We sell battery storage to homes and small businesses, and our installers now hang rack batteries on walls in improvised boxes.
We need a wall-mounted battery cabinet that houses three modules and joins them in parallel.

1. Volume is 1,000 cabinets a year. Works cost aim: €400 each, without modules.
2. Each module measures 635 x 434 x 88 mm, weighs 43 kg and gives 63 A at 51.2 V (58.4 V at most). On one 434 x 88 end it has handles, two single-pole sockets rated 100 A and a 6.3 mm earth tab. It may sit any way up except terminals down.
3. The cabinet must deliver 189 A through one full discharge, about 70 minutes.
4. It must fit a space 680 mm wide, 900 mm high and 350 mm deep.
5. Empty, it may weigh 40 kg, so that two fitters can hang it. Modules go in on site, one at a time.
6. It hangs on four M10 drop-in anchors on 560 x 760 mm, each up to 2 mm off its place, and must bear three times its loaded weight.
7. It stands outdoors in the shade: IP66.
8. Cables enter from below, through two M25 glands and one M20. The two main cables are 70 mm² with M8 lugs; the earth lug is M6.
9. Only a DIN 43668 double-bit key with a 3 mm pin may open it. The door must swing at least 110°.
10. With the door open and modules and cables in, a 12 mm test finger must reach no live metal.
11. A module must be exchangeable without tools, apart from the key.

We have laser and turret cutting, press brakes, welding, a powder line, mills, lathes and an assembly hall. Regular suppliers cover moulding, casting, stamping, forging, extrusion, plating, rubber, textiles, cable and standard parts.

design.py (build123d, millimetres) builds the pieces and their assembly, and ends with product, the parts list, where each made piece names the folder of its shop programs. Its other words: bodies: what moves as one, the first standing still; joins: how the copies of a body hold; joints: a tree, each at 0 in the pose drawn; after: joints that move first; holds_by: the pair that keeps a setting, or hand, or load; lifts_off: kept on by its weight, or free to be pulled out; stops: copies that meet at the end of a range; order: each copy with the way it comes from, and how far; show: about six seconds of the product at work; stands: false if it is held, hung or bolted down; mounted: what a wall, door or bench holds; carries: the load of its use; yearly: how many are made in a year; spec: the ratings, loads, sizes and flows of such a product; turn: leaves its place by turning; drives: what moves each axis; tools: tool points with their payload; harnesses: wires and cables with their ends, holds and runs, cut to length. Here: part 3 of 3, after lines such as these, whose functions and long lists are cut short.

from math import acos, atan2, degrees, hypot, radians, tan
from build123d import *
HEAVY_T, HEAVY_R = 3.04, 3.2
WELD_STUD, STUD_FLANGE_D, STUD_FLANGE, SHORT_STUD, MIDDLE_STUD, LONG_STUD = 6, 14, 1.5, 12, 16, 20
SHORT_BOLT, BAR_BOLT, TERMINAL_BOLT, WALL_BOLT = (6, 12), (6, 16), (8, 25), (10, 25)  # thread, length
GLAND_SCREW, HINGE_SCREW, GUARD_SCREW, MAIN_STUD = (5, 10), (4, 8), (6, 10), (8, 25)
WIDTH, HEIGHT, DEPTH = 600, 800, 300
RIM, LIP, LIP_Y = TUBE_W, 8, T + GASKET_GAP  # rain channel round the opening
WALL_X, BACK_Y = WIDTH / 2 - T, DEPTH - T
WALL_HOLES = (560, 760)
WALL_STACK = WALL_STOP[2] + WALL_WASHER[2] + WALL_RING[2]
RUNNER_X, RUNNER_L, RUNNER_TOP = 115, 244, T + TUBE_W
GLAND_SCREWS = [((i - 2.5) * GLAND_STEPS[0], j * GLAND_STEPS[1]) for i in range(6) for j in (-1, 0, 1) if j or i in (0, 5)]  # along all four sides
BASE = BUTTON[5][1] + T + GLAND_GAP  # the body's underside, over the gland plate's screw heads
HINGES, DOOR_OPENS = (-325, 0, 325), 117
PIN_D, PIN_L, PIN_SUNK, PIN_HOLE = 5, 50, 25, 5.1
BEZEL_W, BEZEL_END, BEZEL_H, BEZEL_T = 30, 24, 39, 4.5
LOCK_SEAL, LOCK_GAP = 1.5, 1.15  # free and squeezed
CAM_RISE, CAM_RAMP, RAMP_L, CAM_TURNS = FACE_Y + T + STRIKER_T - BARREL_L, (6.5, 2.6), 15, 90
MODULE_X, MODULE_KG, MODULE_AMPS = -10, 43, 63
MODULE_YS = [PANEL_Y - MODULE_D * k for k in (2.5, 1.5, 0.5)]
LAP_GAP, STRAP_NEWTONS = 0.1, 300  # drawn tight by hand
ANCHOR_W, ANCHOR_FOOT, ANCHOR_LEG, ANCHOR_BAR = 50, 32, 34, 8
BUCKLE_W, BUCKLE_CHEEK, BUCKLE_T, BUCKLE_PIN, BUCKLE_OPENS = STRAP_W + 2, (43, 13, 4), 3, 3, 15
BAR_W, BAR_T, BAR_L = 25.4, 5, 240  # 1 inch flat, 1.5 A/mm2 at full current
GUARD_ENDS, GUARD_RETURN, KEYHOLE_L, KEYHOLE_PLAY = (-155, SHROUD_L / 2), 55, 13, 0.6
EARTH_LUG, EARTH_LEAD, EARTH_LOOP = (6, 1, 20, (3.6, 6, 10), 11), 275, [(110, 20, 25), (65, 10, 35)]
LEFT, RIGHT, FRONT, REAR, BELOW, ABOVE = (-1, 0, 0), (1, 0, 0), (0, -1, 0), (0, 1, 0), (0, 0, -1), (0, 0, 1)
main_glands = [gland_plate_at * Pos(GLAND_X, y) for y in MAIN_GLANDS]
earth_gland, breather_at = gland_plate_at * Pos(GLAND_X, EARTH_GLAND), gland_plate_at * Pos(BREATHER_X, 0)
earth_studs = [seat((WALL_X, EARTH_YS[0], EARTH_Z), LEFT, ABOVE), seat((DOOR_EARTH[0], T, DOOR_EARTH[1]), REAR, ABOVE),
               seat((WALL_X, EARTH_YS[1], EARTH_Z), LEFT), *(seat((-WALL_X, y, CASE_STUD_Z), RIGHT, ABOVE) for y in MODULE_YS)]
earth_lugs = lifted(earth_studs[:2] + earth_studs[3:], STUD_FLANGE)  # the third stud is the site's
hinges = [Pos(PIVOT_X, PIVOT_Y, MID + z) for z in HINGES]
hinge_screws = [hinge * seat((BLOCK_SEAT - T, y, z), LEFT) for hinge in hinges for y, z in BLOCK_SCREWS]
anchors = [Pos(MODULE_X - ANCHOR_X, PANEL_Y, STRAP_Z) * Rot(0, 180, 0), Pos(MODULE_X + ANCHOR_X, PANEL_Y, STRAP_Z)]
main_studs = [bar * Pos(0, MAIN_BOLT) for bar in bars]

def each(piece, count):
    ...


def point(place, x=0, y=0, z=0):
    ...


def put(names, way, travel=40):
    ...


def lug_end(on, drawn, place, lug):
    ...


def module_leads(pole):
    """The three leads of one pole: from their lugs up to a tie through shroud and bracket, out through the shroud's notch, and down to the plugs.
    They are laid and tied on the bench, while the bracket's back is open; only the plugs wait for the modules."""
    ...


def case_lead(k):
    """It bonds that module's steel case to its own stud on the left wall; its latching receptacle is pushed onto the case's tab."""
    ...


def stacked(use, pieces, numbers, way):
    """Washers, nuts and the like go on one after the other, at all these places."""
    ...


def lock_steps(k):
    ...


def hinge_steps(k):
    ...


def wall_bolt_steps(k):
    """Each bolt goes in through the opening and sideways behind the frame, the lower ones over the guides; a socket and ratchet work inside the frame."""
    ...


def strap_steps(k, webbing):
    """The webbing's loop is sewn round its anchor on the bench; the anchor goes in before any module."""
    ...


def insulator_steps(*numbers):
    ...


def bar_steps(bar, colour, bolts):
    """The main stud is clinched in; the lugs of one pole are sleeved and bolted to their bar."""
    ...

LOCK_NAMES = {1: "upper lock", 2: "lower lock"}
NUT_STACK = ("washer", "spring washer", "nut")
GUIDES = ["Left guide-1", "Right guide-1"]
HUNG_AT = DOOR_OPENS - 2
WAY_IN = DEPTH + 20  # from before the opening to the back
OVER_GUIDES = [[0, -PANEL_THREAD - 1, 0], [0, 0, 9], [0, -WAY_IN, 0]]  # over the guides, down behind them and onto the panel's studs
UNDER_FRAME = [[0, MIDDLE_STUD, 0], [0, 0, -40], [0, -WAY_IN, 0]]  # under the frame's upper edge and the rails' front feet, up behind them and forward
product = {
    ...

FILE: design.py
    "tools": [{"on": f"Runner-{k + 1}", "at": [x, MODULE_YS[1], BASE + RUNNER_TOP], "payload_kg": 1.5 * MODULE_KG} for k, x in enumerate((-RUNNER_X, RUNNER_X))],
    # Supply: three modules in parallel, 51.2 V DC (40 to 58.4), 63 A each, each behind its own two-pole breaker; both poles float.
    # Red leads: module plus to the front bar. Black leads: module minus to the rear bar.
    # Load: the site's isolator and inverter, 189 A, from the M8 stud at the head of each bar. The lugs lean 25 degrees outward,
    # and the cables run down beside the bars, through the shroud's notches and the M25 gland holes.
    # Earth: the site's conductor through the M20 hole to the rear stud; the door lead from the front stud to the door's; one lead to each module's case.
    "harnesses": [
        module_leads(0),
        module_leads(1),
        {"name": "Door earth lead",
         "ends": {"body": lug_end("Earth stud-1", "Earth lug-1", earth_lugs[0], EARTH_LUG), "door": lug_end("Earth stud-2", "Earth lug-2", earth_lugs[1], EARTH_LUG)},
         "runs": [["body", EARTH_LEAD, *(point(lug, *lead) for lug, lead in zip(earth_lugs, EARTH_LOOP)), "door"]],
         "wires": [["PE", "body.1", "door.1", "6 mm2 flex green-yellow"]]},
        *(case_lead(k) for k in (1, 2, 3)),
    ],
    "order": [
        {"put": ["Body-1"]}, put(each("Panel stud", 6), FRONT, WAY_IN),
        {"group": "floor", "steps": [{"put": ["Floor-1"]}, put(each("Floor weld nut", len(GLAND_SCREWS)), ABOVE), put("Bearer-1", ABOVE),
                                     put([*each("Runner", 2), *GUIDES], ABOVE)]},
        put("@floor", BELOW, 60), put("Roof-1", ABOVE, 60), {"put": each("Rail stud", 4), "path": UNDER_FRAME},
        put([*each("Bracket stud", 4), "Earth stud-1", "Earth stud-3"], LEFT), *stacked("Earth", ["stud"], (4, 5, 6), RIGHT),
        {"group": "gland plate", "steps": [
            {"put": ["Gland plate-1"]}, put("Gland gasket-1", ABOVE), put(each("Gasket stop", len(GLAND_SCREWS)), ABOVE),
            put([*each("Blanking plug M25", 2), "Blanking plug M20-1", "Breather-1"], BELOW), put([*each("Locknut M25", 2), "Locknut M20-1", "Locknut M40-1"], ABOVE)]},
        put("@gland plate", BELOW), put(each("Gland plate screw", len(GLAND_SCREWS)), BELOW),
        put(each("Striker", 2), RIGHT), put("Sill plate-1", ABOVE),
        put("Earth lug-1", LEFT), *stacked("Earth", NUT_STACK, (1, 3), LEFT),
        *stacked("Earth", ["lug"], (3, 4, 5), RIGHT), *stacked("Earth", NUT_STACK, (4, 5, 6), RIGHT),
        {"group": "panel", "steps": [{"put": ["Rear panel-1"]}, put(each("Panel clinch nut", 6), REAR)]},
        *({"put": names, "path": OVER_GUIDES} for names in (["@panel"], each("Panel washer", 6), each("Panel nut", 6))),
        {"group": "busbars", "steps": [
            {"put": ["Busbar bracket-1"]}, put("Busbar shroud-1", LEFT), *insulator_steps(1, 2, 3, 4, 5, 6),
            put(each("Insulator spring washer", 6), RIGHT), put(each("Insulator screw", 6), RIGHT),
            put(each("Pillar rod", 2), LEFT), *insulator_steps(7, 8),
            *bar_steps(1, "Red", (1, 2, 3)), *bar_steps(2, "Black", (4, 5, 6)),
            *(put(each(f"Busbar {piece}", 4), LEFT) for piece in ("washer", "spring washer", "screw"))]},
        {"put": ["@busbars"], "path": [[-40, 0, 0], [0, -WAY_IN, 0]]},
        put(each("Bracket washer", 4), LEFT), put(each("Bracket nut", 4), LEFT),
        put("Guard peg-1", LEFT),
        *(step for k in (1, 2, 3) for step in hinge_steps(k)), *(put(each(f"Hinge {piece}", len(hinge_screws)), LEFT, 2 * HINGE_SCREW[1]) for piece in ("sealing washer", "screw")),
        *(step for k in (1, 2, 3, 4) for step in wall_bolt_steps(k)),
        *strap_steps(1, "Long strap-1"), *strap_steps(2, "Short strap-1"), put(each("Anchor spring washer", 4), FRONT), put(each("Anchor screw", 4), FRONT),
        {"put": ["Left rail-1", "Right rail-1"], "path": [[0, 0, -RIM], [0, -WAY_IN, 0]]},  # in under the frame's edge, then up onto the studs
        *({"put": each(f"Rail {piece}", 4), "path": UNDER_FRAME} for piece in NUT_STACK), *stacked("Rail", ["spring washer"], (5, 6), FRONT), put(each("Rail screw", 2), FRONT),
        *(put(f"Battery module-{k}", FRONT, WAY_IN) for k in (3, 2, 1)),
        put(["Buckle frame-1", "Buckle lever-1"], FRONT),  # sewn to the short strap on the bench, it hangs aside while a module goes in
        {"put": ["Busbar guard-1"], "path": [[0, -KEYHOLE_L, 0], [-7, 0, 0], [0, -WAY_IN, 0]]}, put("Guard screw-1", LEFT),
        {"put": [*each("Red plug", 3), *each("Black plug", 3)], "path": [[0, 0, 40], [0, -WAY_IN, 0]]},
        {"group": "door", "steps": [
            {"put": ["Door-1"]}, put(each("Hinge knuckle", 3), REAR), put([*each("Strip stud", 6), "Earth stud-2"], REAR),
            put(each("Door gasket", 2), REAR), put(each("Door cross gasket", 2), REAR),
            put(each("Lock seal", 2), FRONT), put(each("Lock housing", 2), FRONT), put(each("Lock nut", 2), REAR),
            put(each("Strip spacer", 6), REAR), put(each("Door strip", 2), REAR), put(each("Strip spring washer", 6), REAR), put(each("Strip nut", 6), REAR),
            *lock_steps(1), *lock_steps(2), put("Label-1", FRONT),
            *(put(f"Earth {piece}-2", REAR) for piece in ("lug", "washer", "spring washer", "nut"))]},
        # with its cams turned down, the door is lowered onto the pins wide open, swung shut and locked
        {"put": ["@door"], "turn": {"at": point(hinges[1]), "axis": ABOVE, "angle": HUNG_AT},
         "path": [[0, 0, PIN_L - PIN_SUNK + 3], point(Rot(0, 0, HUNG_AT), y=-60)]},
    ],
    "show": [
        {"move": {"upper lock": CAM_TURNS}, "seconds": 0.5},
        {"move": {"lower lock": CAM_TURNS}, "seconds": 0.5},
        {"move": {"door": DOOR_OPENS}, "seconds": 1.8},
        {"move": {"buckle": BUCKLE_OPENS}, "seconds": 0.6},
        {"move": {"buckle": 0}, "seconds": 0.6},
        {"move": {"door": 0}, "seconds": 1.6},
        {"move": {"upper lock": 0, "lower lock": 0}, "seconds": 0.6},
    ],
    "carries": [{"on": each("Runner", 2), "newtons": round(3 * MODULE_KG * 9.81)}],
    "stands": False,
    "mounted": ["Body-1", *each("Wall bolt", 4)],
    "spec": {
        # over the locks, the wall bolts and the gland plate's screws
        "size": [WIDTH, BEZEL_T + LOCK_GAP + BACK_Y - WALL_STACK + WALL_BOLT[1], HEIGHT + BASE],
        "grams": 36000,
        # At 189 A leads and bars lose 20 W and the modules 180 W; that empties them in 70 minutes and warms them by about 7 K.
        # The walls shed 7.5 W/K, so cycling without a pause is kept to 110 A (68 W, 9 K), and the cabinet hangs in the shade.
        "volts": 51.2, "amps": 3 * MODULE_AMPS, "hz": 0, "ka": 6, "watts_lost": 200, "cooling": "AN", "ip": "IP66",  # fault current and loss are estimates
        "loads": [*({"joint": name, "newton_metres": 3} for name in LOCK_NAMES.values()),
                  *({"on": name, "newtons": STRAP_NEWTONS, "way": FRONT, "at": point(anchor, HEAVY_T / 2, ANCHOR_BAR - ANCHOR_LEG)}
                    for name, anchor in zip(each("Strap anchor", 2), anchors))],
        "mates": [*([f"Main stud-{k + 1}", "stud M8", point(stud, z=BAR_T), LEFT] for k, stud in enumerate(main_studs)),
                  ["Earth stud-3", "stud M6", point(earth_studs[2], z=STUD_FLANGE), LEFT],
                  ["Lead lug-1", "lug M8"],
                  *(["Gland plate-1", "gland hole M25", point(hole), BELOW] for hole in main_glands),
                  ["Gland plate-1", "gland hole M20", point(earth_gland), BELOW],
                  ["Body-1", f"holes {WALL_HOLES[0]}x{WALL_HOLES[1]}"],
                  ["Lock insert-1", "DIN 43668 double-bit key"]],
        "swap": {"pull": FRONT, "grip": "Battery module-1", "release": "buckle", "live": False, "tools": False},  # plugs and earth lead are pulled first; it is drawn out by its sides
    },
}
